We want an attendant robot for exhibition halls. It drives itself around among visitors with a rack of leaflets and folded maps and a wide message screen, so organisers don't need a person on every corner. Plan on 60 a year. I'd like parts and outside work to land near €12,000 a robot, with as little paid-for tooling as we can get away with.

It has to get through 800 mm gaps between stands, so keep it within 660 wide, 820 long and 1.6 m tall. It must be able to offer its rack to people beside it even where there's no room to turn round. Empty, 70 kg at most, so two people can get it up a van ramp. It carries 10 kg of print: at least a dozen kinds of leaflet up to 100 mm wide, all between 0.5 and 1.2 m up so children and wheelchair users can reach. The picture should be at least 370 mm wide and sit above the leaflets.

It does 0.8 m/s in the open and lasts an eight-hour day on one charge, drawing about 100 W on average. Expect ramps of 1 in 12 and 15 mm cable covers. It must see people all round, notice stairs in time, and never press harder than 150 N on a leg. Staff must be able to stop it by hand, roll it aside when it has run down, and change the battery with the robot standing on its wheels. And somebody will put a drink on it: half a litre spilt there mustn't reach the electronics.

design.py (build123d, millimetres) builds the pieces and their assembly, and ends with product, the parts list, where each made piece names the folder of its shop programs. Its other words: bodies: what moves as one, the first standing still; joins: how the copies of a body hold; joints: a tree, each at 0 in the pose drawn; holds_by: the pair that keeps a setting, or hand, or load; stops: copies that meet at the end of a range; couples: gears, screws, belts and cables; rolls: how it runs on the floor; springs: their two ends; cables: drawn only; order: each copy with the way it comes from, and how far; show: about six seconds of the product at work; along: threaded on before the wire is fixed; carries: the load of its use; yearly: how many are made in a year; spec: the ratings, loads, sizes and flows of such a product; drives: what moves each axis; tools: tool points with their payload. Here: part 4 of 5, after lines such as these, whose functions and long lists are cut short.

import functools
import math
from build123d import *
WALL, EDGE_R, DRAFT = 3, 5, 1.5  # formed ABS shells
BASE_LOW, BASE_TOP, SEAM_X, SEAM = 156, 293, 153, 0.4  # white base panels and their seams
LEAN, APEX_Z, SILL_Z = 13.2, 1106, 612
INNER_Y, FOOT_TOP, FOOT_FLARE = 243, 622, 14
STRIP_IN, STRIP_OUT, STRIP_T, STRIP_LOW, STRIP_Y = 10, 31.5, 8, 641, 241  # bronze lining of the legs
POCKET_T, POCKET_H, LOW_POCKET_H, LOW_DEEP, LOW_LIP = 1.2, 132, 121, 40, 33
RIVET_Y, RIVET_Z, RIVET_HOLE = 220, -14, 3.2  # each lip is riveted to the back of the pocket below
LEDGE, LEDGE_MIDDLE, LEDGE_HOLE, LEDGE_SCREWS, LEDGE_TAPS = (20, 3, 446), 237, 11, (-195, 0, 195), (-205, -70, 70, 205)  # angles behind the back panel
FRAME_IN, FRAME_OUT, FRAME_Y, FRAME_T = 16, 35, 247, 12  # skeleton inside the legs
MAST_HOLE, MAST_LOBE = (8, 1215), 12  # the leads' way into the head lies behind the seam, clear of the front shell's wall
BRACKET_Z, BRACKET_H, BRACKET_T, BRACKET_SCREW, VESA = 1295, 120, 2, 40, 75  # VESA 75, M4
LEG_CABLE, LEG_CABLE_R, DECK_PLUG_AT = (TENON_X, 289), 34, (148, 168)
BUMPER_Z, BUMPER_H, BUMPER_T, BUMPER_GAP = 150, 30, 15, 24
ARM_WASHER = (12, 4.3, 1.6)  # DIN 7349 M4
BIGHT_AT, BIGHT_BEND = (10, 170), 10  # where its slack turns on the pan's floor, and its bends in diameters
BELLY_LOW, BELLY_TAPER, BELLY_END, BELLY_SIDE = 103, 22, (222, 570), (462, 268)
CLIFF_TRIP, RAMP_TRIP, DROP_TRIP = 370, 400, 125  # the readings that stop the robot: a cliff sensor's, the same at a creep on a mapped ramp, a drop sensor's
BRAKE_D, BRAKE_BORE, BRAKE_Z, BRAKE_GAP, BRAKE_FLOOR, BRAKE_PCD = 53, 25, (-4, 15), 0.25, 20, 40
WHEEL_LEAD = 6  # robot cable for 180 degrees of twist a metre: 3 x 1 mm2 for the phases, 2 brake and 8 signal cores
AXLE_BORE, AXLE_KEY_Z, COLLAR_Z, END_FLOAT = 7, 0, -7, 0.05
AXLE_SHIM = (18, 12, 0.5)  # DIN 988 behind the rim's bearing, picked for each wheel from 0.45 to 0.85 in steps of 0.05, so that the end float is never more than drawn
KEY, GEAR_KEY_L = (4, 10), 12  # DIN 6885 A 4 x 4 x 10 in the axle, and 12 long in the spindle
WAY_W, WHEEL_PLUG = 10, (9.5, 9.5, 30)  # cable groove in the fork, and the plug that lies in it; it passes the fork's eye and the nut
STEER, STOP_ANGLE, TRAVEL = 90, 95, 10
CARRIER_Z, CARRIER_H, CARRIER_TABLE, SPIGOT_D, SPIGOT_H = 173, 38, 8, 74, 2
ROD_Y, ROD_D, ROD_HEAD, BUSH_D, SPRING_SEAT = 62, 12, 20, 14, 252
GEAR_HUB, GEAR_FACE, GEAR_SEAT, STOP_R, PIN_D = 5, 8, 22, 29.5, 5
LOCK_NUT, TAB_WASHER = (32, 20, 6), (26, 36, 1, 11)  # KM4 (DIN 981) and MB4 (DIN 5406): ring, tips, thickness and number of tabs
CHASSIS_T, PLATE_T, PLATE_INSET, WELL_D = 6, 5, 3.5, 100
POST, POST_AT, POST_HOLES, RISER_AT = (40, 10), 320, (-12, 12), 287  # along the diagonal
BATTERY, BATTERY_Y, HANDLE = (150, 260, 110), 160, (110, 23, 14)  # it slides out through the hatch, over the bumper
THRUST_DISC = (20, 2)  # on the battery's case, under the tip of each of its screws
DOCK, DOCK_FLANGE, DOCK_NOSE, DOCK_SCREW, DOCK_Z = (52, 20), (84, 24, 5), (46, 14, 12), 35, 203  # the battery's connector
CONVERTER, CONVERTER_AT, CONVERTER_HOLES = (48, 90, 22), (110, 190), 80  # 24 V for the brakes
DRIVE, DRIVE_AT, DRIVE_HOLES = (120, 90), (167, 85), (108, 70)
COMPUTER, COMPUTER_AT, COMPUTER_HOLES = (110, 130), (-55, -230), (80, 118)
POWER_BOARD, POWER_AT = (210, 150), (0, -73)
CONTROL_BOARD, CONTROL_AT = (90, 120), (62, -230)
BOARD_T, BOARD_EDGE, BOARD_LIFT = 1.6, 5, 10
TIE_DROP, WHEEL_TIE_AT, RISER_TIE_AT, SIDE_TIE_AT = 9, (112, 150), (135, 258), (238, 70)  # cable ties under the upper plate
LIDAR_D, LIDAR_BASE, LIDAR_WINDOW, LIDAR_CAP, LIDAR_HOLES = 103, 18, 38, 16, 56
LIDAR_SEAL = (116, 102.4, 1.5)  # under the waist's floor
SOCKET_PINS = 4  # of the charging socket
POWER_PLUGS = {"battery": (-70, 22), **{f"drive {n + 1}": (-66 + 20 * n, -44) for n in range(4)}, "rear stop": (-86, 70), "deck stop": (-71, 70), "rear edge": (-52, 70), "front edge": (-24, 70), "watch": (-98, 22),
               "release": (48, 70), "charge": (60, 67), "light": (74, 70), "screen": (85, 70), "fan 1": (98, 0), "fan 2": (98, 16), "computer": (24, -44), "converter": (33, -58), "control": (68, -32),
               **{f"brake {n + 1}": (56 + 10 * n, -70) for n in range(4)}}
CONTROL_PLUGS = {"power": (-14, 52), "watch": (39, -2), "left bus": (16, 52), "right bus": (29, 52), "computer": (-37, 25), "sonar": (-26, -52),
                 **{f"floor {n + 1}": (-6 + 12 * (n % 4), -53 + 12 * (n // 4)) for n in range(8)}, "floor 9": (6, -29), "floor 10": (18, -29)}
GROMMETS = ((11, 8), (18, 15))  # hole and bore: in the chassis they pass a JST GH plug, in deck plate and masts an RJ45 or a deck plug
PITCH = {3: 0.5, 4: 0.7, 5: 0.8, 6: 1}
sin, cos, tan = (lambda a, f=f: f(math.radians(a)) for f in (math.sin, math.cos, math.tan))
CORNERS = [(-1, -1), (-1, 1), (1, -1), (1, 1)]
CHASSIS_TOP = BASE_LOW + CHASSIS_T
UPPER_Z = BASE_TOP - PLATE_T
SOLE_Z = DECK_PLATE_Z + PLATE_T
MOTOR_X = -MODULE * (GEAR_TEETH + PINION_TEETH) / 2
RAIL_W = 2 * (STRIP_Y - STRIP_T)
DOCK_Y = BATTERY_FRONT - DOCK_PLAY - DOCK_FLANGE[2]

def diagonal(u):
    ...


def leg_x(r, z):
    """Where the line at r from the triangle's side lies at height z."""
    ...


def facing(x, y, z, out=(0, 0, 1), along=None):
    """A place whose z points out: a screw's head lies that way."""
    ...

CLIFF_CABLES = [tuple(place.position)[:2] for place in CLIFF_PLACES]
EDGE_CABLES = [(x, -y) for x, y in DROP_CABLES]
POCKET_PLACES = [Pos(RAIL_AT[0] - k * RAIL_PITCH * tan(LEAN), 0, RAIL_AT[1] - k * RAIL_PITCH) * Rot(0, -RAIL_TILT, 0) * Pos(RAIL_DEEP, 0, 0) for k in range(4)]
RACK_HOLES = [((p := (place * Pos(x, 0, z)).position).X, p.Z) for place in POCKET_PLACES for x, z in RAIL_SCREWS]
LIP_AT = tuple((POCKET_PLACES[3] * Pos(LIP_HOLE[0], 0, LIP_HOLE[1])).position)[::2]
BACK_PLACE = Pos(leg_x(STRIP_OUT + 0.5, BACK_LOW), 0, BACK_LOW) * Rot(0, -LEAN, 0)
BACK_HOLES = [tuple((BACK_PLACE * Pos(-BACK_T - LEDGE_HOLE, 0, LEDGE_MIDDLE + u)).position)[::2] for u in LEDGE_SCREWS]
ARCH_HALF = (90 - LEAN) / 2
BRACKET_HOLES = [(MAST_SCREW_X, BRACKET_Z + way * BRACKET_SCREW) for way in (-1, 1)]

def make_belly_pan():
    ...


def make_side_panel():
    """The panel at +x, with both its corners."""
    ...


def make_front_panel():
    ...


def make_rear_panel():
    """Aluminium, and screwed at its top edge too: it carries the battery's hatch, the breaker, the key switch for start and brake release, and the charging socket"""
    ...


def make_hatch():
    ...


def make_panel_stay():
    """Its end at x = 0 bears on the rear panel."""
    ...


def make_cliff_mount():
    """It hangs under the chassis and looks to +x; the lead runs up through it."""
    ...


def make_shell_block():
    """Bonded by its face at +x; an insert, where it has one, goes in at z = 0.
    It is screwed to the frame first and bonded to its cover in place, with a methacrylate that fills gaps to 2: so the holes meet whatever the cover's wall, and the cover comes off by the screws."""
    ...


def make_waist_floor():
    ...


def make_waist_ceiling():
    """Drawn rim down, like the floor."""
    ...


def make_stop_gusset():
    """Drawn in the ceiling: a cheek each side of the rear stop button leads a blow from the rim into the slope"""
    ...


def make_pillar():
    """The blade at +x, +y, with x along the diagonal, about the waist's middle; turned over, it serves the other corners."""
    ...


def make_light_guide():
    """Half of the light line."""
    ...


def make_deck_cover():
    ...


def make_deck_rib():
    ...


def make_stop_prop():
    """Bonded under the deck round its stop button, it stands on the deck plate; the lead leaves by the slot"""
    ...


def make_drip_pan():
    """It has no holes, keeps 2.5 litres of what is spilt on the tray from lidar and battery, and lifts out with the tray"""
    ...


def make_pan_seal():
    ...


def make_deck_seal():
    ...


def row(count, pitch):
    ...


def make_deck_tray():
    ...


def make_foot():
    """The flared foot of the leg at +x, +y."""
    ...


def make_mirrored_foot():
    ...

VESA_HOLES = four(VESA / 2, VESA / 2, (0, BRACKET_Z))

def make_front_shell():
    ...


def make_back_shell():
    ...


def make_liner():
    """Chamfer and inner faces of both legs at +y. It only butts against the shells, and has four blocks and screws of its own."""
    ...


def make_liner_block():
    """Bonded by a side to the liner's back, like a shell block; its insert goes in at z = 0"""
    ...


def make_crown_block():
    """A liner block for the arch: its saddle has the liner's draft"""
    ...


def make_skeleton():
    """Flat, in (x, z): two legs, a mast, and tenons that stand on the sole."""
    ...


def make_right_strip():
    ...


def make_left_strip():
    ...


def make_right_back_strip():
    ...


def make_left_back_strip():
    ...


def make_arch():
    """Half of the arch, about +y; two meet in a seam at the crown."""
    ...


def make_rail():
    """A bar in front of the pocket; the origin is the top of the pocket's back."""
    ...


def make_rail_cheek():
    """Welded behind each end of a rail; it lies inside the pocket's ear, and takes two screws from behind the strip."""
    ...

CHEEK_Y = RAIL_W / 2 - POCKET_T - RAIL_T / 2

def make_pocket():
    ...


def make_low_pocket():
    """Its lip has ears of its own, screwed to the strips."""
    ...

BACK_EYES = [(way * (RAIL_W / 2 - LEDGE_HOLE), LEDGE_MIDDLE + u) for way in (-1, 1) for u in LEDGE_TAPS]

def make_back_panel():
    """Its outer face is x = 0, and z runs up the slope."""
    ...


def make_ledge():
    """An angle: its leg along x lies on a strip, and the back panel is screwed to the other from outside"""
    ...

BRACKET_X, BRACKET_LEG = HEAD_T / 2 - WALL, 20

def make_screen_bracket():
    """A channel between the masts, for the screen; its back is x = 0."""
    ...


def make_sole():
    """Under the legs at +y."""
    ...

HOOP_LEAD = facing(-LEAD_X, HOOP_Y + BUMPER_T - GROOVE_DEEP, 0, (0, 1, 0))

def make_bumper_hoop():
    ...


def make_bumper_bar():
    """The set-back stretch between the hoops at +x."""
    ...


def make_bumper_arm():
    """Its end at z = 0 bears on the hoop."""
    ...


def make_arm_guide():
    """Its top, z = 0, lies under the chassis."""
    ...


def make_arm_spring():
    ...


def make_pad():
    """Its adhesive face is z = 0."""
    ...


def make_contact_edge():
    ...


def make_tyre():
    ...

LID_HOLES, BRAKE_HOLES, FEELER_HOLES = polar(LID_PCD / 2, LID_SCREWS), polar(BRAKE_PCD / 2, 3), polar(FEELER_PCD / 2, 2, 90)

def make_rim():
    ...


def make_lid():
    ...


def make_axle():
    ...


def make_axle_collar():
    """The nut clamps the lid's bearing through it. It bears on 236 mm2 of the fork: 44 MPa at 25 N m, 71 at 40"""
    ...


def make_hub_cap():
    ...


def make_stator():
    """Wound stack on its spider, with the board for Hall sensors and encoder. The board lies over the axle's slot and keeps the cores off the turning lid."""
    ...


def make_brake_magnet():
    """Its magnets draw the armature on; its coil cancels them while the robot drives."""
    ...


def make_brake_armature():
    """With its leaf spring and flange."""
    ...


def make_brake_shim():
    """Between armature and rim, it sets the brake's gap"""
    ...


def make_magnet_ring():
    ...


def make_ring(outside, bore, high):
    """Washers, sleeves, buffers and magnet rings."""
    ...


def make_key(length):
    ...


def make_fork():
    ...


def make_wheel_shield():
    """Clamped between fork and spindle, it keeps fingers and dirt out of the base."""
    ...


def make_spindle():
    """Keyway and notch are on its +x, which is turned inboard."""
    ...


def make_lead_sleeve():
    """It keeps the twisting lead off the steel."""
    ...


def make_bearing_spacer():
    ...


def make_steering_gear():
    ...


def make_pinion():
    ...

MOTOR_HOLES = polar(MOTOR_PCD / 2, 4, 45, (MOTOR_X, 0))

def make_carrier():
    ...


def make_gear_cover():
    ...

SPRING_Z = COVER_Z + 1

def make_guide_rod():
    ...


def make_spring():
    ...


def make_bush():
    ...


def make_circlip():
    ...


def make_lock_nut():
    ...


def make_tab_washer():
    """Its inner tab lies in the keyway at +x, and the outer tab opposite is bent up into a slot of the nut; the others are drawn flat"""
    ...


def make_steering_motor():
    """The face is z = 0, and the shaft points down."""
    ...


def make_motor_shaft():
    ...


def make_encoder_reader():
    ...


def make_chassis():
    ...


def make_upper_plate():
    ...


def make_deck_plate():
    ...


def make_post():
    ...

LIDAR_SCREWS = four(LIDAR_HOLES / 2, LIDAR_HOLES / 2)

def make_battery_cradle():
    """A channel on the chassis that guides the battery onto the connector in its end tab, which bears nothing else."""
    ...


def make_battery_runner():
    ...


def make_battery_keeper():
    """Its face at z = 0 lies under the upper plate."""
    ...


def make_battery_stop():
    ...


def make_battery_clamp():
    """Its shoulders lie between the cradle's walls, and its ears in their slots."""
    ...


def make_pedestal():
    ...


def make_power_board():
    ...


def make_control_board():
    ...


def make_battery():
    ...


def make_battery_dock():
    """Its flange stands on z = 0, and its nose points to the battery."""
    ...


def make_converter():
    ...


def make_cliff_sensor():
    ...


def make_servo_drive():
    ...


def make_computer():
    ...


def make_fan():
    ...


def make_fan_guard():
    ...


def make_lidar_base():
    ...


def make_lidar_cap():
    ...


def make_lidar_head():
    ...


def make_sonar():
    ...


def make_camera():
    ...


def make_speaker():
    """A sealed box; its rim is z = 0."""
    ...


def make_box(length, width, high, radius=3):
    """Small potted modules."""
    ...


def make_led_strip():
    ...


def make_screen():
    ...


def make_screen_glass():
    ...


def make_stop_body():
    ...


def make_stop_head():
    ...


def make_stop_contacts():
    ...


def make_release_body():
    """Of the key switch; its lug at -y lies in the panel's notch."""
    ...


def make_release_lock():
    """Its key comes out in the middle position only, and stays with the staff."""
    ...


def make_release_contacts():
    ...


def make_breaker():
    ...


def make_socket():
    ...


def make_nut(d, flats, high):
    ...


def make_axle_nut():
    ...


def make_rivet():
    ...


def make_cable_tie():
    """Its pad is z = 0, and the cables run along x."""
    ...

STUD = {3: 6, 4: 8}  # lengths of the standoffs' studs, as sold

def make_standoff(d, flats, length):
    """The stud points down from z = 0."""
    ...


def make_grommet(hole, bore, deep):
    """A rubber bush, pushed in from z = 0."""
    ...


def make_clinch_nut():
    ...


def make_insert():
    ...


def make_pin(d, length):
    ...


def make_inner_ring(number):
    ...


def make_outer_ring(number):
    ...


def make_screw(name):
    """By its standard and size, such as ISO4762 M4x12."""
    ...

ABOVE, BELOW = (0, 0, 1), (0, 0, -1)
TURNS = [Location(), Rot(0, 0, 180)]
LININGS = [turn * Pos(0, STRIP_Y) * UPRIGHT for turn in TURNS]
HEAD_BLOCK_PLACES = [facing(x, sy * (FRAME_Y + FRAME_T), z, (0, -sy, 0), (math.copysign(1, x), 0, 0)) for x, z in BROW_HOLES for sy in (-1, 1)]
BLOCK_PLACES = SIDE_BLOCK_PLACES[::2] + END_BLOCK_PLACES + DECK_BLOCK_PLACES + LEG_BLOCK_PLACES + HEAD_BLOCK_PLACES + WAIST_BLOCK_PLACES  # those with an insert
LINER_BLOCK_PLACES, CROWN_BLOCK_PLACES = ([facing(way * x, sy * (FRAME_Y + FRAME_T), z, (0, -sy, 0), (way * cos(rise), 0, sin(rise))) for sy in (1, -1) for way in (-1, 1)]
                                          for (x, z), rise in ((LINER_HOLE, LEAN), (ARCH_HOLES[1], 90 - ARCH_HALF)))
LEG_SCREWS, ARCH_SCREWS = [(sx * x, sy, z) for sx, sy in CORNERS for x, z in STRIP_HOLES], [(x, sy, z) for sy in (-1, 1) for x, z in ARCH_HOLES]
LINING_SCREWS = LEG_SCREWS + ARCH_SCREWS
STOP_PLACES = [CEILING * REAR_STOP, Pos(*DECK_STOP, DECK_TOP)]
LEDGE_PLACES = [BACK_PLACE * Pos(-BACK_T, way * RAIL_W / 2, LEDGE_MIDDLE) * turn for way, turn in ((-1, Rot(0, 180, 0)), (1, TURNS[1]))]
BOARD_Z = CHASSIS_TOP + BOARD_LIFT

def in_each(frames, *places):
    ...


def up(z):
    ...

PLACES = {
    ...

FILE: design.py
    "Bracket screw": [facing(x, sy * (FRAME_Y + FRAME_T), z, (0, sy, 0)) for sy in (-1, 1) for x, z in BRACKET_HOLES],
    "Bracket nut": [facing(x, sy * (FRAME_Y - BRACKET_T), z, (0, -sy, 0)) for sy in (-1, 1) for x, z in BRACKET_HOLES], "Brow screw": in_each(HEAD_BLOCK_PLACES, up(FRAME_T)), "Liner screw": in_each(LINER_BLOCK_PLACES, up(FRAME_T)),
    **dict.fromkeys(("Left strip", "Right back strip"), LININGS[:1]), **dict.fromkeys(("Right strip", "Left back strip"), LININGS[1:]),
    "Arch": in_each(LININGS, *[Pos(0, APEX_Z) * Rot(0, 0, way * ARCH_HALF) for way in (-1, 1)]),
    "Strip spacer": [facing(x, sy * FRAME_Y, z, (0, -sy, 0)) for x, sy, z in LINING_SCREWS],
    "Strip screw": [facing(x, sy * RAIL_W / 2, z, (0, -sy, 0)) for x, sy, z in LEG_SCREWS],
    "Arch screw": [facing(x, sy * RAIL_W / 2, z, (0, -sy, 0)) for x, sy, z in ARCH_SCREWS],
    "Rail": POCKET_PLACES, "Pocket": POCKET_PLACES[:3], "Low pocket": POCKET_PLACES[3:],
    "Rail cheek": in_each(POCKET_PLACES, Pos(0, -CHEEK_Y), Pos(0, CHEEK_Y)), "Rivet": in_each(POCKET_PLACES[1:], *[facing(-POCKET_T, way * RIVET_Y, RIVET_Z, (-1, 0, 0)) for way in (-1, 1)]),
    "Rail screw": [facing(x, sy * STRIP_Y, z, (0, sy, 0)) for sy in (-1, 1) for x, z in RACK_HOLES],
    "Lip screw": [facing(LIP_AT[0], sy * STRIP_Y, LIP_AT[1], (0, sy, 0)) for sy in (-1, 1)],
    "Lip nut": [facing(LIP_AT[0], sy * (RAIL_W / 2 - POCKET_T), LIP_AT[1], (0, -sy, 0)) for sy in (-1, 1)],
    "Ledge": LEDGE_PLACES, "Ledge screw": [facing(x, sy * (RAIL_W / 2 - LEDGE[1]), z, (0, -sy, 0)) for sy in (-1, 1) for x, z in BACK_HOLES],
    "Back panel": [BACK_PLACE], "Back screw": [BACK_PLACE * facing(0, y, z, (1, 0, 0)) for y, z in BACK_EYES],
}
# Every screw that ends in metal is pre-coated with medium thread locker, but the battery's clamp screws, which have lock nuts.
SCREWS = {
    "Lid screw": "ISO10642 M3x12", "Armature screw": "ISO10642 M3x10", "Brake screw": "ISO7380 M3x8", "Fork screw": "ISO10642 M5x16", "Cover screw": "ISO4762 M4x35", "Motor screw": "ISO4762 M4x14", "Set screw": "ISO4026 M4x5", "Reader screw": "ISO4762 M3x14",
    "Inner rod screw": "ISO10642 M6x16", "Outer rod screw": "ISO4762 M6x16", "Rod head screw": "ISO4762 M6x16", "Post foot screw": "ISO4762 M5x16", "Post head screw": "ISO4762 M5x16",
    "Stay screw": "ISO7380 M5x18", "Rear screw": "ISO7380 M4x12", "Waist screw": "ISO7380 M4x12", "Lip screw": "ISO10642 M4x12", "Hatch screw": "ISO7380 M4x8", "Dock screw": "ISO7380 M4x6",
    "Cradle screw": "ISO10642 M4x12", "Drive screw": "ISO4762 M4x10", "Computer screw": "ISO4762 M4x8", "Converter screw": "ISO4762 M4x8", "Fan screw": "ISO4762 M4x35", "Board screw": "ISO7380 M3x6",
    "Pedestal screw": "ISO7380 M5x8", "Lidar screw": "ISO4762 M4x10", "Belly screw": "ISO7380 M4x10", "Hoop screw": "ISO10642 M4x25", "Arm screw": "ISO7380 M4x25", "Mount screw": "ISO7380 M3x8",
    "Panel foot screw": "ISO10642 M4x12", "Panel head screw": "ISO7380 M4x25", "Sole screw": "ISO4762 M5x12", "Deck screw": "ISO10642 M4x12", "Tenon screw": "ISO10642 M6x20",
    "Screen screw": "ISO7380 M4x12", "Bracket screw": "ISO7380 M4x16", "Brow screw": "ISO7380 M4x20", "Liner screw": "ISO7380 M4x20", "Strip screw": "ISO10642 M4x35", "Arch screw": "ISO10642 M4x35", "Rail screw": "ISO10642 M4x16",
    "Ledge screw": "ISO7380 M4x10", "Back screw": "ISO7380 M4x8", "Battery stop screw": "ISO10642 M5x20", "Keeper screw": "ISO10642 M4x12", "Clamp screw": "ISO4762 M6x16",
}


def placed(name, part=None):
    part = make_screw(SCREWS[name]) if part is None else part
    return [place * part for place in PLACES[name]]


if __name__ == "__main__":
    assembly = Compound(children=[
        *placed("Chassis", make_chassis()),  # Chassis
        *placed("Upper plate", make_upper_plate()),  # Upper plate
        *placed("Deck plate", make_deck_plate()),  # Deck plate
        *placed("Post", make_post()),  # Post
        *placed("Battery cradle", make_battery_cradle()),  # Battery cradle
        *placed("Battery runner", make_battery_runner()),  # Battery runner
        *placed("Battery stop", make_battery_stop()),  # Battery stop
        *placed("Battery keeper", make_battery_keeper()),  # Battery keeper
        *placed("Battery clamp", make_battery_clamp()),  # Battery clamp
        *placed("Pedestal", make_pedestal()),  # Pedestal
        *placed("Tyre", make_tyre()),  # Tyre
        *placed("Rim", make_rim()),  # Rim
        *placed("Lid", make_lid()),  # Lid
        *placed("Axle", make_axle()),  # Axle
        *placed("Axle collar", make_axle_collar()),  # Axle collar
        *placed("Hub cap", make_hub_cap()),  # Hub cap
        *placed("Stator", make_stator()),  # Stator
        *placed("Magnet ring", make_magnet_ring()),  # Magnet ring
        *placed("Brake magnet", make_brake_magnet()),  # Brake magnet
        *placed("Brake armature", make_brake_armature()),  # Brake armature
        *placed("Brake shim", make_brake_shim()),  # Brake shim
        *placed("Fork", make_fork()),  # Fork
        *placed("Wheel shield", make_wheel_shield()),  # Wheel shield
        *placed("Spindle", make_spindle()),  # Spindle
        *placed("Carrier", make_carrier()),  # Carrier
        *placed("Bearing spacer", make_bearing_spacer()),  # Bearing spacer
        *placed("Circlip", make_circlip()),  # Circlip
        *placed("Steering gear", make_steering_gear()),  # Steering gear
        *placed("Lock nut", make_lock_nut()),  # Lock nut
        *placed("Tab washer", make_tab_washer()),  # Tab washer
        *placed("Lead sleeve", make_lead_sleeve()),  # Lead sleeve
        *placed("Gear cover", make_gear_cover()),  # Gear cover
        *placed("Steering motor", make_steering_motor()),  # Steering motor
        *placed("Motor shaft", make_motor_shaft()),  # Motor shaft
        *placed("Pinion", make_pinion()),  # Pinion
        *placed("Guide rod", make_guide_rod()),  # Guide rod
        *placed("Spring", make_spring()),  # Spring
        *placed("Battery", make_battery()),  # Battery
        *placed("Battery dock", make_battery_dock()),  # Battery dock
        *placed("Brake converter", make_converter()),  # Brake converter
        *placed("Servo drive", make_servo_drive()),  # Servo drive
        *placed("Computer", make_computer()),  # Computer
        *placed("Fan", make_fan()),  # Fan
        *placed("Fan guard", make_fan_guard()),  # Fan guard
        *placed("Power board", make_power_board()),  # Power board
        *placed("Control board", make_control_board()),  # Control board
        *placed("Lidar base", make_lidar_base()),  # Lidar base
        *placed("Lidar head", make_lidar_head()),  # Lidar head
        *placed("Lidar cap", make_lidar_cap()),  # Lidar cap
        *placed("Belly pan", make_belly_pan()),  # Belly pan
        *placed("Cliff mount", make_cliff_mount()),  # Cliff mount
        *placed("Cliff sensor", make_cliff_sensor()),  # Cliff sensor
        *placed("Bumper hoop", make_bumper_hoop()),  # Bumper hoop
        *placed("Bumper bar", make_bumper_bar()),  # Bumper bar
        *placed("Bumper arm", make_bumper_arm()),  # Bumper arm
        *placed("Arm guide", make_arm_guide()),  # Arm guide
        *placed("Arm spring", make_arm_spring()),  # Arm spring
        *placed("Bumper pad", make_pad()),  # Bumper pad
        *placed("Panel stay", make_panel_stay()),  # Panel stay
        *placed("Contact edge", make_contact_edge()),  # Contact edge
        *placed("Side panel", make_side_panel()),  # Side panel
        *placed("Front panel", make_front_panel()),  # Front panel
        *placed("Rear panel", make_rear_panel()),  # Rear panel
        *placed("Hatch", make_hatch()),  # Hatch
        *placed("Shell block", make_shell_block()),  # Shell block
        *placed("Breaker", make_breaker()),  # Breaker
        *placed("Waist floor", make_waist_floor()),  # Waist floor
        *placed("Waist ceiling", make_waist_ceiling()),  # Waist ceiling
        *placed("Stop gusset", make_stop_gusset()),  # Stop gusset
        *placed("Pillar", make_pillar()),  # Pillar
        *placed("Camera", make_camera()),  # Camera
        *placed("Sonar", make_sonar()),  # Sonar
        *placed("Speaker", make_speaker()),  # Speaker
        *placed("Light guide", make_light_guide()),  # Light guide
        *placed("LED strip", make_led_strip()),  # LED strip
        *placed("Deck cover", make_deck_cover()),  # Deck cover
        *placed("Deck rib", make_deck_rib()),  # Deck rib
        *placed("Stop prop", make_stop_prop()),  # Stop prop
        *placed("Deck seal", make_deck_seal()),  # Deck seal
        *placed("Drip pan", make_drip_pan()),  # Drip pan
        *placed("Pan seal", make_pan_seal()),  # Pan seal
        *placed("Deck tray", make_deck_tray()),  # Deck tray
        *placed("Foot", make_foot()),  # Foot
        *placed("Mirrored foot", make_mirrored_foot()),  # Mirrored foot
        *placed("Sole", make_sole()),  # Sole
        *placed("Skeleton", make_skeleton()),  # Skeleton
        *placed("Front shell", make_front_shell()),  # Front shell
        *placed("Back shell", make_back_shell()),  # Back shell
        *placed("Liner", make_liner()),  # Liner
        *placed("Liner block", make_liner_block()),  # Liner block
        *placed("Crown block", make_crown_block()),  # Crown block
        *placed("Screen bracket", make_screen_bracket()),  # Screen bracket
        *placed("Screen", make_screen()),  # Screen
        *placed("Screen glass", make_screen_glass()),  # Screen glass
        *placed("Right strip", make_right_strip()),  # Right strip
        *placed("Left strip", make_left_strip()),  # Left strip
        *placed("Right back strip", make_right_back_strip()),  # Right back strip
        *placed("Left back strip", make_left_back_strip()),  # Left back strip
        *placed("Arch", make_arch()),  # Arch
        *placed("Rail", make_rail()),  # Rail

        *placed("Rail cheek", make_rail_cheek()),  # Rail cheek
        *placed("Rivet", make_rivet()),  # Rivet
        *placed("Pocket", make_pocket()),  # Pocket
        *placed("Low pocket", make_low_pocket()),  # Low pocket
        *placed("Ledge", make_ledge()),  # Ledge
        *placed("Back panel", make_back_panel()),  # Back panel
        *placed("Wheel encoder ring", make_ring(46, 36, 2)),  # Wheel encoder ring
        *placed("Lid bearing inner", make_inner_ring(6902)),  # Lid bearing inner
        *placed("Lid bearing outer", make_outer_ring(6902)),  # Lid bearing outer
        *placed("Rim bearing inner", make_inner_ring(6901)),  # Rim bearing inner
        *placed("Rim bearing outer", make_outer_ring(6901)),  # Rim bearing outer
        *placed("Steering bearing inner", make_inner_ring(6005)),  # Steering bearing inner
        *placed("Steering bearing outer", make_outer_ring(6005)),  # Steering bearing outer
        *placed("Axle key", make_key(KEY[1])),  # Axle key
        *placed("Gear key", make_key(GEAR_KEY_L)),  # Gear key
        *placed("Axle shim", make_ring(*AXLE_SHIM)),  # Axle shim
        *placed("Axle washer", make_ring(24, 13, 2.5)),  # Axle washer
        *placed("Axle nut", make_axle_nut()),  # Axle nut
        *placed("Stop pin", make_pin(PIN_D, 16)),  # Stop pin
        *placed("Steering encoder ring", make_ring(30, 18, 6)),  # Steering encoder ring
        *placed("Steering encoder reader", make_encoder_reader()),  # Steering encoder reader
        *placed("Upper bush", make_bush()),  # Upper bush
        *placed("Lower bush", make_bush()),  # Lower bush
        *placed("Rebound buffer", make_ring(20, ROD_D + 0.2, CARRIER_Z - 1 - CHASSIS_TOP)),  # Rebound buffer
        *placed("Bump sleeve", make_ring(15, 11.6, SPRING_SEAT - SPRING_Z - TRAVEL)),  # Bump sleeve
        *placed("Board standoff", make_standoff(3, 5.5, BOARD_LIFT)),  # Board standoff
        *placed("Belly standoff", make_standoff(4, 7, BASE_LOW - BELLY_LOW - WALL)),  # Belly standoff
        *placed("Lidar window", make_ring(LIDAR_D - 2, LIDAR_D - 7, LIDAR_WINDOW)),  # Lidar window
        *placed("Lidar seal", make_ring(*LIDAR_SEAL)),  # Lidar seal
        *placed("Drop sensor", make_box(30, 24, 7)),  # Drop sensor
        *placed("Microphone", make_box(66, 18, 6)),  # Microphone
        *placed("Insert", make_insert()),  # Insert
        *placed("Hatch nut", make_clinch_nut()),  # Hatch nut
        *placed("Bracket nut", make_clinch_nut()),  # Bracket nut
        *placed("Lip nut", make_clinch_nut()),  # Lip nut
        *placed("Arm washer", make_ring(*ARM_WASHER)),  # Arm washer
        *placed("Axle grommet", make_grommet(AXLE_BORE, WHEEL_LEAD, 8)),  # Axle grommet
        *placed("Chassis grommet", make_grommet(*GROMMETS[0], CHASSIS_T)),  # Chassis grommet
        *placed("Deck grommet", make_grommet(*GROMMETS[1], PLATE_T + 1)),  # Deck grommet
        *placed("Mast grommet", make_grommet(*GROMMETS[1], PLATE_T + 1)),  # Mast grommet
        *placed("Cable tie", make_cable_tie()),  # Cable tie
        *placed("Wheel plug", make_box(*WHEEL_PLUG, radius=3.5)),  # Wheel plug
        *placed("Deck plug", make_box(12, 36, 12)),  # Deck plug
        *placed("Stop button body", make_stop_body()),  # Stop button body
        *placed("Stop button head", make_stop_head()),  # Stop button head
        *placed("Stop button contacts", make_stop_contacts()),  # Stop button contacts
        *placed("Stop button nut", make_ring(20, 16, 4)),  # Stop button nut
        *placed("Release body", make_release_body()),  # Release body
        *placed("Release lock", make_release_lock()),  # Release lock
        *placed("Release contacts", make_release_contacts()),  # Release contacts
        *placed("Release nut", make_ring(28.6, 22, 5)),  # Release nut
        *placed("Breaker nut", make_nut(12, 15, 2.5)),  # Breaker nut
        *placed("Charge socket", make_socket()),  # Charge socket
        *placed("Socket nut", make_nut(19, 23, 3)),  # Socket nut
        *placed("Clamp nut", make_nut(6, 10, 3.2)),  # Clamp nut
        *placed("Thrust disc", make_pin(*THRUST_DISC)),  # Thrust disc
        *placed("Strip spacer", make_ring(8, 4.3, FRAME_Y - STRIP_Y)),  # Strip spacer
        *placed("Lid screw"),  # Lid screw
        *placed("Armature screw"),  # Armature screw
        *placed("Brake screw"),  # Brake screw
        *placed("Stay screw"),  # Stay screw
        *placed("Rear screw"),  # Rear screw
        *placed("Waist screw"),  # Waist screw
        *placed("Lip screw"),  # Lip screw
        *placed("Fork screw"),  # Fork screw
        *placed("Cover screw"),  # Cover screw
        *placed("Motor screw"),  # Motor screw
        *placed("Set screw"),  # Set screw
        *placed("Reader screw"),  # Reader screw
        *placed("Inner rod screw"),  # Inner rod screw
        *placed("Outer rod screw"),  # Outer rod screw
        *placed("Rod head screw"),  # Rod head screw
        *placed("Post foot screw"),  # Post foot screw
        *placed("Post head screw"),  # Post head screw
        *placed("Cradle screw"),  # Cradle screw
        *placed("Dock screw"),  # Dock screw
        *placed("Battery stop screw"),  # Battery stop screw
        *placed("Keeper screw"),  # Keeper screw
        *placed("Clamp screw"),  # Clamp screw
        *placed("Hatch screw"),  # Hatch screw
        *placed("Converter screw"),  # Converter screw
        *placed("Mount screw"),  # Mount screw
        *placed("Drive screw"),  # Drive screw
        *placed("Computer screw"),  # Computer screw
        *placed("Fan screw"),  # Fan screw
        *placed("Board screw"),  # Board screw
        *placed("Pedestal screw"),  # Pedestal screw
        *placed("Lidar screw"),  # Lidar screw
        *placed("Belly screw"),  # Belly screw
        *placed("Hoop screw"),  # Hoop screw
        *placed("Arm screw"),  # Arm screw
        *placed("Panel foot screw"),  # Panel foot screw
        *placed("Panel head screw"),  # Panel head screw
        *placed("Sole screw"),  # Sole screw
        *placed("Deck screw"),  # Deck screw
        *placed("Tenon screw"),  # Tenon screw
        *placed("Screen screw"),  # Screen screw
        *placed("Bracket screw"),  # Bracket screw
        *placed("Brow screw"),  # Brow screw
        *placed("Liner screw"),  # Liner screw
        *placed("Strip screw"),  # Strip screw
        *placed("Arch screw"),  # Arch screw
        *placed("Rail screw"),  # Rail screw
        *placed("Ledge screw"),  # Ledge screw
        *placed("Back screw"),  # Back screw
    ])


# ---------------------------------------------------------------- The product

WHITE, GREY, BRONZE, DARK = "#ecede9 paint", "#8b8585 paint", "#bba094 paint", "#5d4744 paint"
BLACK = "#1b1b1d paint"
AL, SHEET_AL, PROFILE_AL = "aluminium 6061-T6", "aluminium 5052-H32", "aluminium 6063-T6"
MADE = {
    "Chassis": (AL, "aluminium"), "Upper plate": (AL, "aluminium"), "Deck plate": (AL, "aluminium"), "Post": (AL, "aluminium"), "Sole": (AL, "aluminium"), "Skeleton": (AL, "aluminium"),
    "Battery cradle": (SHEET_AL, "aluminium"), "Wheel shield": (SHEET_AL, "aluminium"), "Rear panel": (SHEET_AL, WHITE), "Hatch": (SHEET_AL, WHITE), "Pedestal": (SHEET_AL, "aluminium"), "Screen bracket": (SHEET_AL, "aluminium"),
    "Rim": (AL, BLACK), "Lid": (AL, BLACK), "Fork": (AL, BLACK), "Axle": ("steel C45", "zinc steel"), "Axle collar": ("steel C45", "blackened steel"), "Hub cap": ("PA12", BRONZE),
    "Spindle": ("steel C45", "blackened steel"), "Steering gear": ("steel C45", "blackened steel"), "Pinion": ("alloy steel 42CrMo4", "blackened steel"), "Bearing spacer": ("steel C45", "blackened steel"),
    "Carrier": (AL, "anodised aluminium"), "Gear cover": (AL, "anodised aluminium"), "Guide rod": ("stainless steel 420", "stainless steel"), "Spring": ("spring steel", "steel"),
    "Power board": ("FR4", "green"), "Control board": ("FR4", "green"),
    "Bumper hoop": (PROFILE_AL, "#9c8079 paint"), "Bumper bar": (PROFILE_AL, "#9c8079 paint"), "Bumper arm": ("stainless steel 304", "stainless steel"), "Arm spring": ("spring steel", "steel"),
    "Arm guide": ("acetal (POM)", "black plastic"), "Battery runner": ("acetal (POM)", "black plastic"), "Panel stay": (AL, BLACK), "Cliff mount": ("PA12", "black plastic"), "Drip pan": ("ABS", "black plastic"),
    "Battery stop": (AL, "aluminium"), "Battery clamp": (AL, "aluminium"), "Battery keeper": ("acetal (POM)", "black plastic"), "Brake shim": ("stainless steel 304", "stainless steel"),
    "Liner block": ("ABS", "white plastic"), "Crown block": ("PA12", "white plastic"), "Stop gusset": ("PA12", "white plastic"), "Stop prop": ("PA12", "white plastic"),
    **dict.fromkeys(("Belly pan", "Side panel", "Front panel", "Deck cover", "Front shell", "Back shell", "Liner"), ("ABS", WHITE)),
    "Shell block": ("ABS", "white plastic"), "Deck rib": ("ABS", "white plastic"), "Waist floor": ("ABS", GREY), "Waist ceiling": ("ABS", GREY), "Pillar": ("ABS", GREY), "Foot": ("PA12", WHITE), "Mirrored foot": ("PA12", WHITE),
    "Light guide": ("acrylic", "#ffffff plastic"),
    **dict.fromkeys(("Right strip", "Left strip", "Right back strip", "Left back strip", "Arch"), (AL, DARK)), "Ledge": (PROFILE_AL, BRONZE),
    **dict.fromkeys(("Pocket", "Low pocket", "Back panel", "Deck tray"), (SHEET_AL, BRONZE)), **dict.fromkeys(("Rail", "Rail cheek"), (AL, "#d3c0b2 paint")),
}


def unit(name, material, finish, grams, *threads):
    return {"bought": name, "material": material, "finish": finish, "grams": grams, **({"threads": list(threads)} if threads else {})}


def thread(d, start, end, male=False, pitch=None):
    return {"male": male, "d": d, "pitch": pitch or PITCH[d], "from": list(start), "to": list(end)}


def standoff_threads(d, length):
    return thread(d, (0, 0, 0), (0, 0, -STUD[d]), True), thread(d, (0, 0, length), (0, 0, length - 2 * d - 1))


HUB_MOTOR = "frameless outer-rotor hub motor 84 x 20, 24 V 100 W, 3 N m, with Hall sensors and 4096-step encoder"
BRAKE = "permanent-magnet holding brake 53 x 24, closed without current, in 25 ms when cut at its coil, gap 0.15 to 0.3, 3 N m, 24 V 8 W"
GEARMOTOR = "brushless servo motor 42 mm, 24 V 50 W, with 14:1 planetary gearbox and encoder, 1.8 N m"
STEER_ENCODER = "absolute magnetic encoder ring and reader 30, bore 18, 14 bit, 5 V"
LIDAR = "16-beam lidar 103 x 72 with its brushless scanning motor, 12 V 8 W"
SCREEN = "17 inch bar display 1920 x 576 with media player, 12 V 15 W"
STOP = "latching mushroom emergency stop switch, 2 NC, 40 across, for a 16 mm hole in a 3 mm panel"
RELEASE = "panel key switch 22 mm, 3 positions, maintained left, spring return from the right, key out in the middle only, 2 NO, 30 V 5 A"
BREAKER, SOCKET = "toggle circuit breaker 30 A, 32 V dc, two-pole", f"keyed round charging socket M19 x 1, 30 V 10 A, {SOCKET_PINS} pins: plus, minus and two for the drive inhibit loop"
BOUGHT = {
    "Tyre": unit("solid tyre 150 x 42, bore 112", "rubber NR", "black rubber", 330),
    "Stator": unit(HUB_MOTOR, "electrical steel and copper", "copper", 560), "Magnet ring": unit(HUB_MOTOR, "steel and neodymium", "nickel steel", 205), "Wheel encoder ring": unit(HUB_MOTOR, "bonded ferrite", "black plastic", 5),
    "Brake magnet": unit(BRAKE, "steel and copper", "zinc steel", 210, *[thread(3, (x, y, BRAKE_Z[0]), (x, y, BRAKE_Z[0] + 6)) for x, y in BRAKE_HOLES]),
    "Brake armature": unit(BRAKE, "mild steel S235", "zinc steel", 50, *[thread(3, (x, y, BRAKE_FLOOR), (x, y, BRAKE_Z[1] + BRAKE_GAP)) for x, y in BRAKE_HOLES]),
    **{f"{name} bearing {ring}": {"bought": f"BEARING {number}"} for name, number in (("Lid", 6902), ("Rim", 6901), ("Steering", 6005)) for ring in ("inner", "outer")},
    "Axle key": unit("parallel key DIN 6885 A 4 x 4 x 10", "steel C45", "steel", 1.1), "Gear key": unit("parallel key DIN 6885 A 4 x 4 x 12", "steel C45", "steel", 1.4),
    "Axle washer": {"bought": "ISO7089 M12"}, "Axle nut": {"bought": "ISO10511 M12x1.25"}, "Rivet": {"bought": "RIVET 3x2.4"}, "Stop pin": {"bought": "ISO2338 5x16"}, "Insert": {"bought": "INSERT M4x8"},
    "Circlip": unit("bore circlip DIN 472 47 x 1.75", "spring steel", "blackened steel", 6.5), "Axle shim": unit("shim ring 12 x 18 x 0.5, steel, DIN 988", "steel DC01", "steel", 0.55),
    "Lock nut": unit("shaft lock nut KM4, DIN 981, M20 x 1", "steel C45", "steel", 21, thread(20, (0, 0, 0), (0, 0, LOCK_NUT[2]), pitch=1)),
    "Tab washer": unit("tab washer MB4, DIN 5406, 20 x 36 x 1", "steel DC01", "steel", 3.5), "Lead sleeve": unit("flanged PTFE tube 13 x 11, 70 long", "PTFE", "white plastic", 6),
    "Clamp nut": {"bought": "ISO4035 M6"}, "Thrust disc": unit("stainless steel disc 20 x 2", "stainless steel 304", "stainless steel", 4.9),
    "Steering motor": unit(GEARMOTOR, "steel and aluminium", "dark grey steel", 590, *[thread(4, (x - MOTOR_X, y, 0), (x - MOTOR_X, y, 8)) for x, y in MOTOR_HOLES]), "Motor shaft": unit(GEARMOTOR, "steel C45", "steel", 12),
    "Steering encoder ring": unit(STEER_ENCODER, "steel and bonded ferrite", "black plastic", 16), "Steering encoder reader": unit(STEER_ENCODER, "PA6", "black plastic", 7),
    **dict.fromkeys(("Upper bush", "Lower bush"), unit("flanged composite bush 12 x 14 x 12, flange 20", "mild steel strip with sintered bronze and PTFE lining", "tin-plated steel", 4.9)),
    "Rebound buffer": unit("urethane buffer 20 x 12 x 10, 90 Shore A", "TPU", "#c98a2b plastic", 2.4), "Bump sleeve": unit("urethane buffer 15 x 11.6 x 30, 90 Shore A", "TPU", "#c98a2b plastic", 2.3),
    "Battery": unit("slide-in lithium-ion battery pack 25.2 V 40 Ah in an aluminium case with handle, with protection board, thermistors, fuse and a one-way charge port", "aluminium and cells", "#2f5fa8 paint", 7500),
    "Battery dock": unit("floating blind-mate battery connector, 2 x 45 A and 2 x 15 A", "PBT-GF30", "black plastic", 40, *[thread(4, (way * DOCK_SCREW, 0, 0), (way * DOCK_SCREW, 0, DOCK_FLANGE[2])) for way in (-1, 1)]),
    "Brake converter": unit("buck-boost converter 9 to 36 V in, 24 V 2.5 A out, regulated to 2 %", "aluminium", BLACK, 130),
    "Bumper pad": {"bought": "FOOT 10x3", "finish": "black rubber"},
    "Deck seal": unit("self-adhesive foam tape 6 x 3", "foam EPDM", "white plastic", 6), "Pan seal": unit("self-adhesive foam tape 3 x 3", "foam EPDM", "black rubber", 2),
    "Lidar seal": unit("flat sealing ring 116 x 102.4 x 1.5", "rubber EPDM", "black rubber", 4),
    **dict.fromkeys(("Hatch nut", "Bracket nut", "Lip nut"), {"bought": "CLINCH M4"}), "Arm washer": unit("thick washer DIN 7349 M4, 12 x 1.6", "steel C45", "zinc steel", 1.2),
    "Servo drive": unit("two-axis brushless servo drive 18 to 36 V, set to 5 A and 10 A peak for each axis, with braking chopper, CAN", "aluminium", BLACK, 340),
    "Computer": unit("fanless navigation computer 9 to 36 V, 25 W, with Wi-Fi, lidar supply and audio amplifier", "aluminium", "dark grey paint", 850),
    "Fan": unit("fan 60 x 25, 12 V 1.5 W", "PBT-GF30", "black plastic", 55), "Fan guard": unit("wire finger guard 60 x 60", "mild steel S235", "chrome", 9),
    "Board standoff": unit("hexagon standoff M3 x 10 + 6, male-female", "brass", "brass", 2, *standoff_threads(3, BOARD_LIFT)),
    "Belly standoff": unit("hexagon standoff M4 x 50 + 8, male-female", "brass", "brass", 17, *standoff_threads(4, BASE_LOW - BELLY_LOW - WALL)),
    "Axle grommet": unit("push-in rubber cable bush 7 x 6", "rubber CR", "black rubber", 0.3), "Chassis grommet": unit("push-in rubber cable bush 11 x 8", "rubber CR", "black rubber", 0.6),
    **dict.fromkeys(("Deck grommet", "Mast grommet"), unit("push-in rubber cable bush 18 x 15", "rubber CR", "black rubber", 1)),
    "Cable tie": unit("self-adhesive tie mount 20 x 20 with its cable tie", "PA6", "black plastic", 1.5),
    "Wheel plug": unit("keyed in-line socket and plug 9.5 x 30, 3 x 15 A and 10 signal contacts", "PBT-GF30", "black plastic", 5),
    "Deck plug": unit("keyed in-line socket and plug 12 x 36, 8 contacts, 3 A, on an adhesive pad", "PBT-GF30", "black plastic", 7),
    "Strip spacer": unit("spacer sleeve M4 x 6, 8 across", "aluminium", "aluminium", 0.6),
    "Lidar base": unit(LIDAR, "aluminium", "grey aluminium", 330, *[thread(4, (x, y, 0), (x, y, 8)) for x, y in LIDAR_SCREWS]), "Lidar window": unit(LIDAR, "PC", "#1f6f96 plastic", 35),
    "Lidar head": unit(LIDAR, "aluminium", BLACK, 320), "Lidar cap": unit(LIDAR, "aluminium", "grey aluminium", 145),
    "Cliff sensor": unit(f"time-of-flight distance sensor 5 V, 100 Hz, 0 to 3 V out for 0 to 600 mm, tripping at {CLIFF_TRIP} mm ({RAMP_TRIP} on ramps), with a GH plug", "ABS", "black plastic", 2),
    "Drop sensor": unit(f"time-of-flight drop sensor 5 V, 0 to 3 V out for 0 to 300 mm, tripping at {DROP_TRIP} mm, with a GH plug", "ABS", "black plastic", 8), "Camera": unit("USB barrel camera 15 mm, 5 V", "aluminium", "black plastic", 14),
    "Sonar": unit("ultrasonic sensor 40 kHz, 19 mm body, 5 V, RS-485", "PBT-GF30", "#9a9595 paint", 12),
    "Speaker": unit("box speaker 86 x 38, 8 ohm 3 W", "ABS", "black plastic", 45), "Microphone": unit("USB microphone array 5 V", "ABS", "dark grey plastic", 8),
    "LED strip": unit("self-adhesive LED light strip 5 mm, white, 12 V 3 W", "polyimide and copper", "white plastic", 10),
    "Contact edge": unit("safety contact edge 11 x 8, two NC channels, 12 to 24 V, with a GH plug", "rubber EPDM", "black rubber", 80),
    "Screen": unit(SCREEN, "ABS and steel", "#2b2e30 plastic", 1750, *[thread(4, (BRACKET_X - BRACKET_T, y, z), (BRACKET_X - BRACKET_T - 9, y, z)) for y, z in VESA_HOLES]), "Screen glass": unit(SCREEN, "glass", "#1d1c2b plastic", 250),
    "Stop button body": unit(STOP, "PA6", "yellow plastic", 8, thread(16, (0, 0, -9), (0, 0, -0.5), True, 1)), "Stop button head": unit(STOP, "PA6", "red plastic", 14),
    "Stop button nut": unit(STOP, "PA6", "grey plastic", 1, thread(16, (0, 0, 0), (0, 0, 4), pitch=1)), "Stop button contacts": unit(STOP, "PA6", "grey plastic", 4),
    "Release body": unit(RELEASE, "PA6", "black plastic", 12, thread(22, (0, 0, -16), (0, 0, -2), True, 1.5)), "Release lock": unit(RELEASE, "zinc", "chrome", 17),
    "Release nut": unit(RELEASE, "PA6", "grey plastic", 2.5, thread(22, (0, 0, 0), (0, 0, 5), pitch=1.5)), "Release contacts": unit(RELEASE, "PA6", "grey plastic", 31),
    "Breaker": unit(BREAKER, "PA6", "black plastic", 65, thread(12, (0, 0, -WALL), (0, 0, 8), True, 0.75)), "Breaker nut": unit("panel nut M12 x 0.75", "brass", "nickel", 2, thread(12, (0, 0, 0), (0, 0, 2.5), pitch=0.75)),
    "Charge socket": unit(SOCKET, "zinc", "nickel", 18, thread(19, (0, 0, 0), (0, 0, -12), True, 1)), "Socket nut": unit("panel nut M19 x 1", "brass", "nickel", 4, thread(19, (0, 0, 0), (0, 0, 3), pitch=1)),
    **{name: {"bought": size} for name, size in SCREWS.items()},
    **{name: {"bought": SCREWS[name], "finish": DARK} for name in ("Strip screw", "Arch screw")},  # heads touched in
    "Lid screw": {"bought": SCREWS["Lid screw"], "finish": "zinc steel"},
}


def every(*names):
    return [f"{name}-{n + 1}" for name in names for n in range(len(PLACES[name]))]


def some(name, numbers):
    return [f"{name}-{n}" for n in numbers]


def share(k, *names, of=4):
    """The copies that belong to the k-th module, or to the k-th of another number of equal sets."""
    return [copy for name in names for size in [len(PLACES[name]) // of] for copy in every(name)[(k - 1) * size:k * size]]


def put(copies, way=None, travel=40):
    return {"put": [copies] if isinstance(copies, str) else copies, **({"from": [round(v, 4) for v in way], "travel": travel} if way else {})}


def led(copies, *moves):
    """What comes in by several straight moves, listed from its place outward."""
    return {"put": [copies] if isinstance(copies, str) else copies, "path": [list(move) for move in moves]}


def group(name, *steps):
    return {"group": name, "steps": list(steps)}


def way_of(place):
    return tuple(Plane(place).z_dir)


def each_in(name, travel, numbers=None):
    """Copies that come in along their own axes, a step for each direction."""
    ways = {}
    for n in numbers or range(1, len(PLACES[name]) + 1):
        ways.setdefault(tuple(round(v, 4) + 0.0 for v in way_of(PLACES[name][n - 1])), []).append(f"{name}-{n}")
    return [put(copies, way, travel) for way, copies in ways.items()]


FOUR = range(1, 5)
OUT = {k: (sx, 0, 0) for k, (sx, _) in zip(FOUR, CORNERS)}
IN = {k: (-sx, 0, 0) for k, (sx, _) in zip(FOUR, CORNERS)}
BLOCKS_OF = {"Side panel-2": [1, 2, 29, 30], "Side panel-1": [3, 4, 31, 32], "Front panel-1": [5, 7], "Rear panel-1": [6, 8], "Deck cover-1": [9, 10, 11, 12],
             "Front shell-1": [13, 14, 15, 16, 21, 22], "Back shell-1": [17, 18, 19, 20, 23, 24], "Waist floor-1": [25, 26, 27, 28]}


def module_joins(k):
    pairs = [("Tyre", "Rim", "glue"), ("Magnet ring", "Rim", "glue"), ("Wheel encoder ring", "Lid", "glue"), ("Hub cap", "Rim", "snap"), ("Lid bearing outer", "Lid", "press"), ("Rim bearing outer", "Rim", "press"),
             ("Lid bearing inner", "Axle", "press"), ("Rim bearing inner", "Axle", "press"), ("Stator", "Axle", "press"), ("Stop pin", "Steering gear", "press"), ("Steering encoder ring", "Spindle", "glue"), ("Axle grommet", "Axle", "press"), ("Wheel plug", "Fork", "glue"),
             ("Lead sleeve", "Spindle", "press")]
    return [[f"{a}-{k}", f"{b}-{k}", how] for a, b, how in pairs] + [[c, f"Carrier-{k}", "press"] for c in share(k, "Steering bearing outer", "Upper bush", "Lower bush")] \
        + [[c, f"Spindle-{k}", "press"] for c in share(k, "Steering bearing inner")] + [[f"Circlip-{k}", f"Carrier-{k}", "snap"]]


def module_steps(k):
    """Builds wheel and steering head aside."""
    one = lambda name: f"{name}-{k}"
    ring = lambda n: [f"Steering bearing inner-{2 * k - 1 + n}", f"Steering bearing outer-{2 * k - 1 + n}"]
    return [
        # The ready-made lead goes in through bush and axle with its open end first, and is soldered to the stator's board; its plug passes lid, collar, fork, washer and nut.
        group(one("stator"), put(one("Axle")), put(one("Axle grommet"), IN[k], 15), put(one("Axle key"), BELOW, 10), put(one("Stator"), OUT[k]), put(one("Brake magnet"), OUT[k]), put(share(k, "Brake screw"), IN[k], 15),
              put(one("Axle shim"), OUT[k], 15)),
        group(one("lid"), put(one("Lid")), put(share(k, "Lid bearing inner", "Lid bearing outer"), OUT[k], 15), put(one("Wheel encoder ring"), OUT[k], 10)),
        # The axle's shim is picked from two depths, of the axle's shoulder under the lid's flange and of the bearing's inner ring in the rim.
        # The brake's is picked from those of the magnet's face and the armature's; the shut wheel is pulled outward and its gap gauged through the rim's windows, before the cap goes on.
        group(one("wheel"), put(one("Rim")), put(share(k, "Rim bearing inner", "Rim bearing outer"), IN[k], 50), put(one("Brake shim"), IN[k], 45), put(one("Brake armature"), IN[k], 45), put(share(k, "Armature screw"), OUT[k], 15), put(one("Magnet ring"), IN[k]), put(one("Tyre"), IN[k], 50),
              put("@" + one("stator"), IN[k], 50), put("@" + one("lid"), IN[k], 60), put(share(k, "Lid screw"), IN[k], 15), put(one("Axle collar"), IN[k], 45), put(one("Hub cap"), OUT[k], 15)),
        group(one("fork"), put(one("Fork")), put(one("Wheel plug"), IN[k], 15), put(one("Wheel shield"), ABOVE, 10), put(one("Spindle"), ABOVE, 10), put(share(k, "Fork screw"), ABOVE, 90)),
        group(one("gear"), put(one("Steering gear")), put(one("Stop pin"), BELOW, 15)),
        group(one("motor"), put(share(k, "Steering motor", "Motor shaft")), put(one("Pinion"), BELOW, 30), *each_in("Set screw", 20, [k]), put(one("Gear cover"), BELOW), put(share(k, "Motor screw"), BELOW)),
        group(one("head"), put(one("Carrier")), put(ring(1), BELOW, 45), put(one("Bearing spacer"), BELOW), put(ring(0), BELOW, 25), put(one("Circlip"), BELOW, 10), put(share(k, "Upper bush"), ABOVE, 15), put(share(k, "Lower bush"), BELOW, 15),
              put("@" + one("fork"), BELOW, 85), led(one("Gear key"), (4 * IN[k][0], 0, 0), (0, 0, 45)), put("@" + one("gear"), ABOVE, 45), put(one("Tab washer"), ABOVE, 30), put(one("Lock nut"), ABOVE, 30), put("@" + one("motor"), ABOVE, 45), put(share(k, "Cover screw"), ABOVE),
              put(one("Steering encoder ring"), ABOVE, 15), put(one("Steering encoder reader"), ABOVE, 15), put(share(k, "Reader screw"), ABOVE, 20), put(one("Lead sleeve"), ABOVE, 75)),
        *[group(f"rod-{n}", put(f"Guide rod-{n}"), put(f"Bump sleeve-{n}", BELOW, 95), put(f"Spring-{n}", BELOW, 95)) for n in (2 * k - 1, 2 * k)],
    ]


def module_fitting(k):
    return [put(share(k, "Rebound buffer"), ABOVE, 15), put(f"@head-{k}", ABOVE, 120), *[put(f"@rod-{n}", ABOVE, 170) for n in (2 * k - 1, 2 * k)], put(share(k, "Inner rod screw", "Outer rod screw"), BELOW, 20),
            put(f"@wheel-{k}", OUT[k], 130), put(f"Axle washer-{k}", IN[k], 30), put(f"Axle nut-{k}", IN[k], 30)]


def blocks(*numbers):
    """Each with its insert, onto the face that it is screwed to."""
    return [put(f"@block-{n}", [-v for v in way_of(BLOCK_PLACES[n - 1])], 30) for n in numbers]


def behind(name, n, travel=40):
    """A copy that comes in against its own axis."""
    return put(f"{name}-{n}", [-v for v in way_of(PLACES[name][n - 1])], travel)


def stop_button(n):
    return [put([f"Stop button body-{n}", f"Stop button head-{n}"], way_of(STOP_PLACES[n - 1])), behind("Stop button nut", n, 15), behind("Stop button contacts", n, 15)]


def fillets(radii, corners):
    """A cable's points with their directions: its ends, and the two ends of a bend at each corner. A corner may start with its body's name."""
    bodies = [c[0] if isinstance(c[0], str) else "frame" for c in corners]
    points = [Vector(c[1] if isinstance(c[0], str) else c) for c in corners]
    entry = lambda body, at, way: [body, [round(v, 1) for v in at], [round(v, 3) for v in way]]
    through = [entry(bodies[0], points[0], (points[1] - points[0]).normalized())]
    for k in range(1, len(points) - 1):
        before, after = points[k] - points[k - 1], points[k + 1] - points[k]
        lead = min(radii[k - 1] * tan(before.get_angle(after) / 2), before.length * (0.9 if k == 1 else 0.48), after.length * (0.9 if k == len(points) - 2 else 0.48))
        through += [entry(bodies[k], points[k] - before.normalized() * lead, before.normalized()), entry(bodies[k], points[k] + after.normalized() * lead, after.normalized())]
    return through + [entry(bodies[-1], points[-1], (points[-1] - points[-2]).normalized())]


def cable(d, colour, *corners, bend=4):
    """bend: the radius in diameters, for all corners or for each."""
    bends = bend if isinstance(bend, list) else [bend] * len(corners)
    return {"d": d, "finish": f"{colour} rubber", "through": fillets([times * d for times in bends], corners)}


def lifted(point, z):
    return point[0], point[1], z


def spot(place, *local):
    return tuple((place * Pos(*local)).position)


def overhead(d, colour, start, z, *rest):
    """Straight up from one socket to the height z, across by the given (x, y), and straight down into another."""
    return cable(d, colour, start, lifted(start, z), *[(x, y, z) for x, y in rest[:-1]], lifted(rest[-1], z), rest[-1])


POWER = {name: (POWER_AT[0] + x, POWER_AT[1] + y, BOARD_Z + BOARD_T) for name, (x, y) in POWER_PLUGS.items()}
CONTROL = {name: (CONTROL_AT[0] + x, CONTROL_AT[1] + y, BOARD_Z + BOARD_T) for name, (x, y) in CONTROL_PLUGS.items()}
PORTS = [(COMPUTER_AT[0] + x, COMPUTER_AT[1] + COMPUTER[1] / 2 - 10, CHASSIS_TOP + z) for z in (31, 25) for x in row(5, 20)]
TIE_Z = UPPER_Z - TIE_DROP
PACK = {name: (x, DOCK_Y - 12, DOCK_Z + DOCK[1] / 2) for name, x in (("main", -12), ("charge", 12))}
CONVERTER_IN, CONVERTER_OUT = ((CONVERTER_AT[0], CONVERTER_AT[1] + way * 25, CHASSIS_TOP + CONVERTER[2] + 8) for way in (1, -1))
BESIDE_PACK = BATTERY[0] / 2 + 11  # cables pass the battery's bay here, and leave its way out free


def socket_of(k, column, near):
    """On the k-th servo drive: column -1 is inboard; near is the row toward its wheel."""
    sx, sy = CORNERS[k - 1]
    return sx * (DRIVE_AT[0] + 30 * column), sy * (DRIVE_AT[1] + (DRIVE[1] / 2 - 7) * (1 if near else -1)), CHASSIS_TOP + 36


def port(n, z):
    """Out of a socket of the computer and up to the height z."""
    x, y, low = PORTS[n]
    return PORTS[n], (x, y + 22, low), (x, y + 22, z)


def riser(sx, sy, z):
    """From under the upper plate up a pillar to the height z."""
    x, y = diagonal(RISER_AT)
    return (sx * 95, sy * RISER_TIE_AT[1], TIE_Z), (sx * (x - 6), sy * RISER_TIE_AT[1], TIE_Z), (sx * x, sy * y, TIE_Z), (sx * x, sy * y, z)


def to_deck_plug(sx, sy):
    """From the top of a pillar, under the rib, to a plug beside the drip pan."""
    x, y = DECK_PLUG_AT
    return [(sx * u, sy * v, z) for u, v, z in ((x + 39, 185, 584), (x + 39, 90, 566), (x, 90, 566), (x, y - 40, SOLE_Z + 6), (x, y - 18, SOLE_Z + 6))]


def to_head(sx, sy, end):
    """From a plug beside the drip pan up a leg, outside the way of the liner's blocks, through the mast, and up to its end in the head."""
    (x, y), (u, v), (eye_x, eye), knee = LEG_CABLE, DECK_PLUG_AT, MAST_HOLE, STRIP_LOW + 20
    leg = ((u, v + 18, SOLE_Z + 6), (u, v + 28, SOLE_Z + 8), (u - 32, v + 62, 582), (x - 36, y, 582), (x, y, 582), (x, y, FOOT_TOP + 5), (leg_x(LEG_CABLE_R, knee), y, knee), (leg_x(LEG_CABLE_R, APEX_Z), y, APEX_Z),
           (0, y, eye - 40))
    return *[(sx * a, sy * b, z) for a, b, z in leg], (eye_x, sy * y, eye), (eye_x, end[1], eye), end


def along_side(sx, sy, lane):
    """From the middle of a side's front or rear half, through its tie."""
    x, z = sx * (SIDE_TIE_AT[0] + 2.2 * cos(90 * lane)), TIE_Z + 2.2 * sin(90 * lane)
    return [(x, sy * (SIDE_TIE_AT[1] + reach), z) for reach in (30, -30)]


def cliff_cable(n):
    """Up through mount and chassis, and under the upper plate to the control board."""
    (sx, sy), at_end, hole, plug = CORNERS[n // 2], n % 2 == 0, CLIFF_CABLES[n], CONTROL[f"floor {n + 1}"]
    z = 256 + 4 * at_end
    if sy > 0:
        way = [(sx * 238, 258, z)] * at_end + [*along_side(sx, 1, at_end), *along_side(sx, -1, at_end)[1:], (sx * 225, -60, z), (sx * 100, -75, z)]
    else:
        way = [(sx * 120, -300, z)] if at_end else [(sx * 230, -100, z), (sx * 100, -100, z)]
    return cable(3, "grey", spot(PLACES["Cliff sensor"][n]), lifted(hole, BASE_LOW - 8.5), lifted(hole, z), *way, lifted(plug, z), plug)


def edge_cable(n, name):
    """Straight through its notch into the belly pan, whose walls keep the bight for the bumper's stroke off the wheels. It is plugged in through the hatch."""
    way, hole, plug, floor = 1 - 2 * n, EDGE_CABLES[n], POWER[name], BELLY_LOW + WALL + 2
    lead = lambda depth: ("bumper", spot(TURNS[n] * up(BUMPER_Z) * HOOP_LEAD, 0, 0, -depth))
    bight = (-way * BIGHT_AT[0], way * BIGHT_AT[1], floor)
    return cable(3, "black", lead(0), lead(100), bight, lifted(hole, floor), lifted(hole, 258), lifted(plug, 258), plug, bend=[BIGHT_BEND] * 2 + [4] * 3)
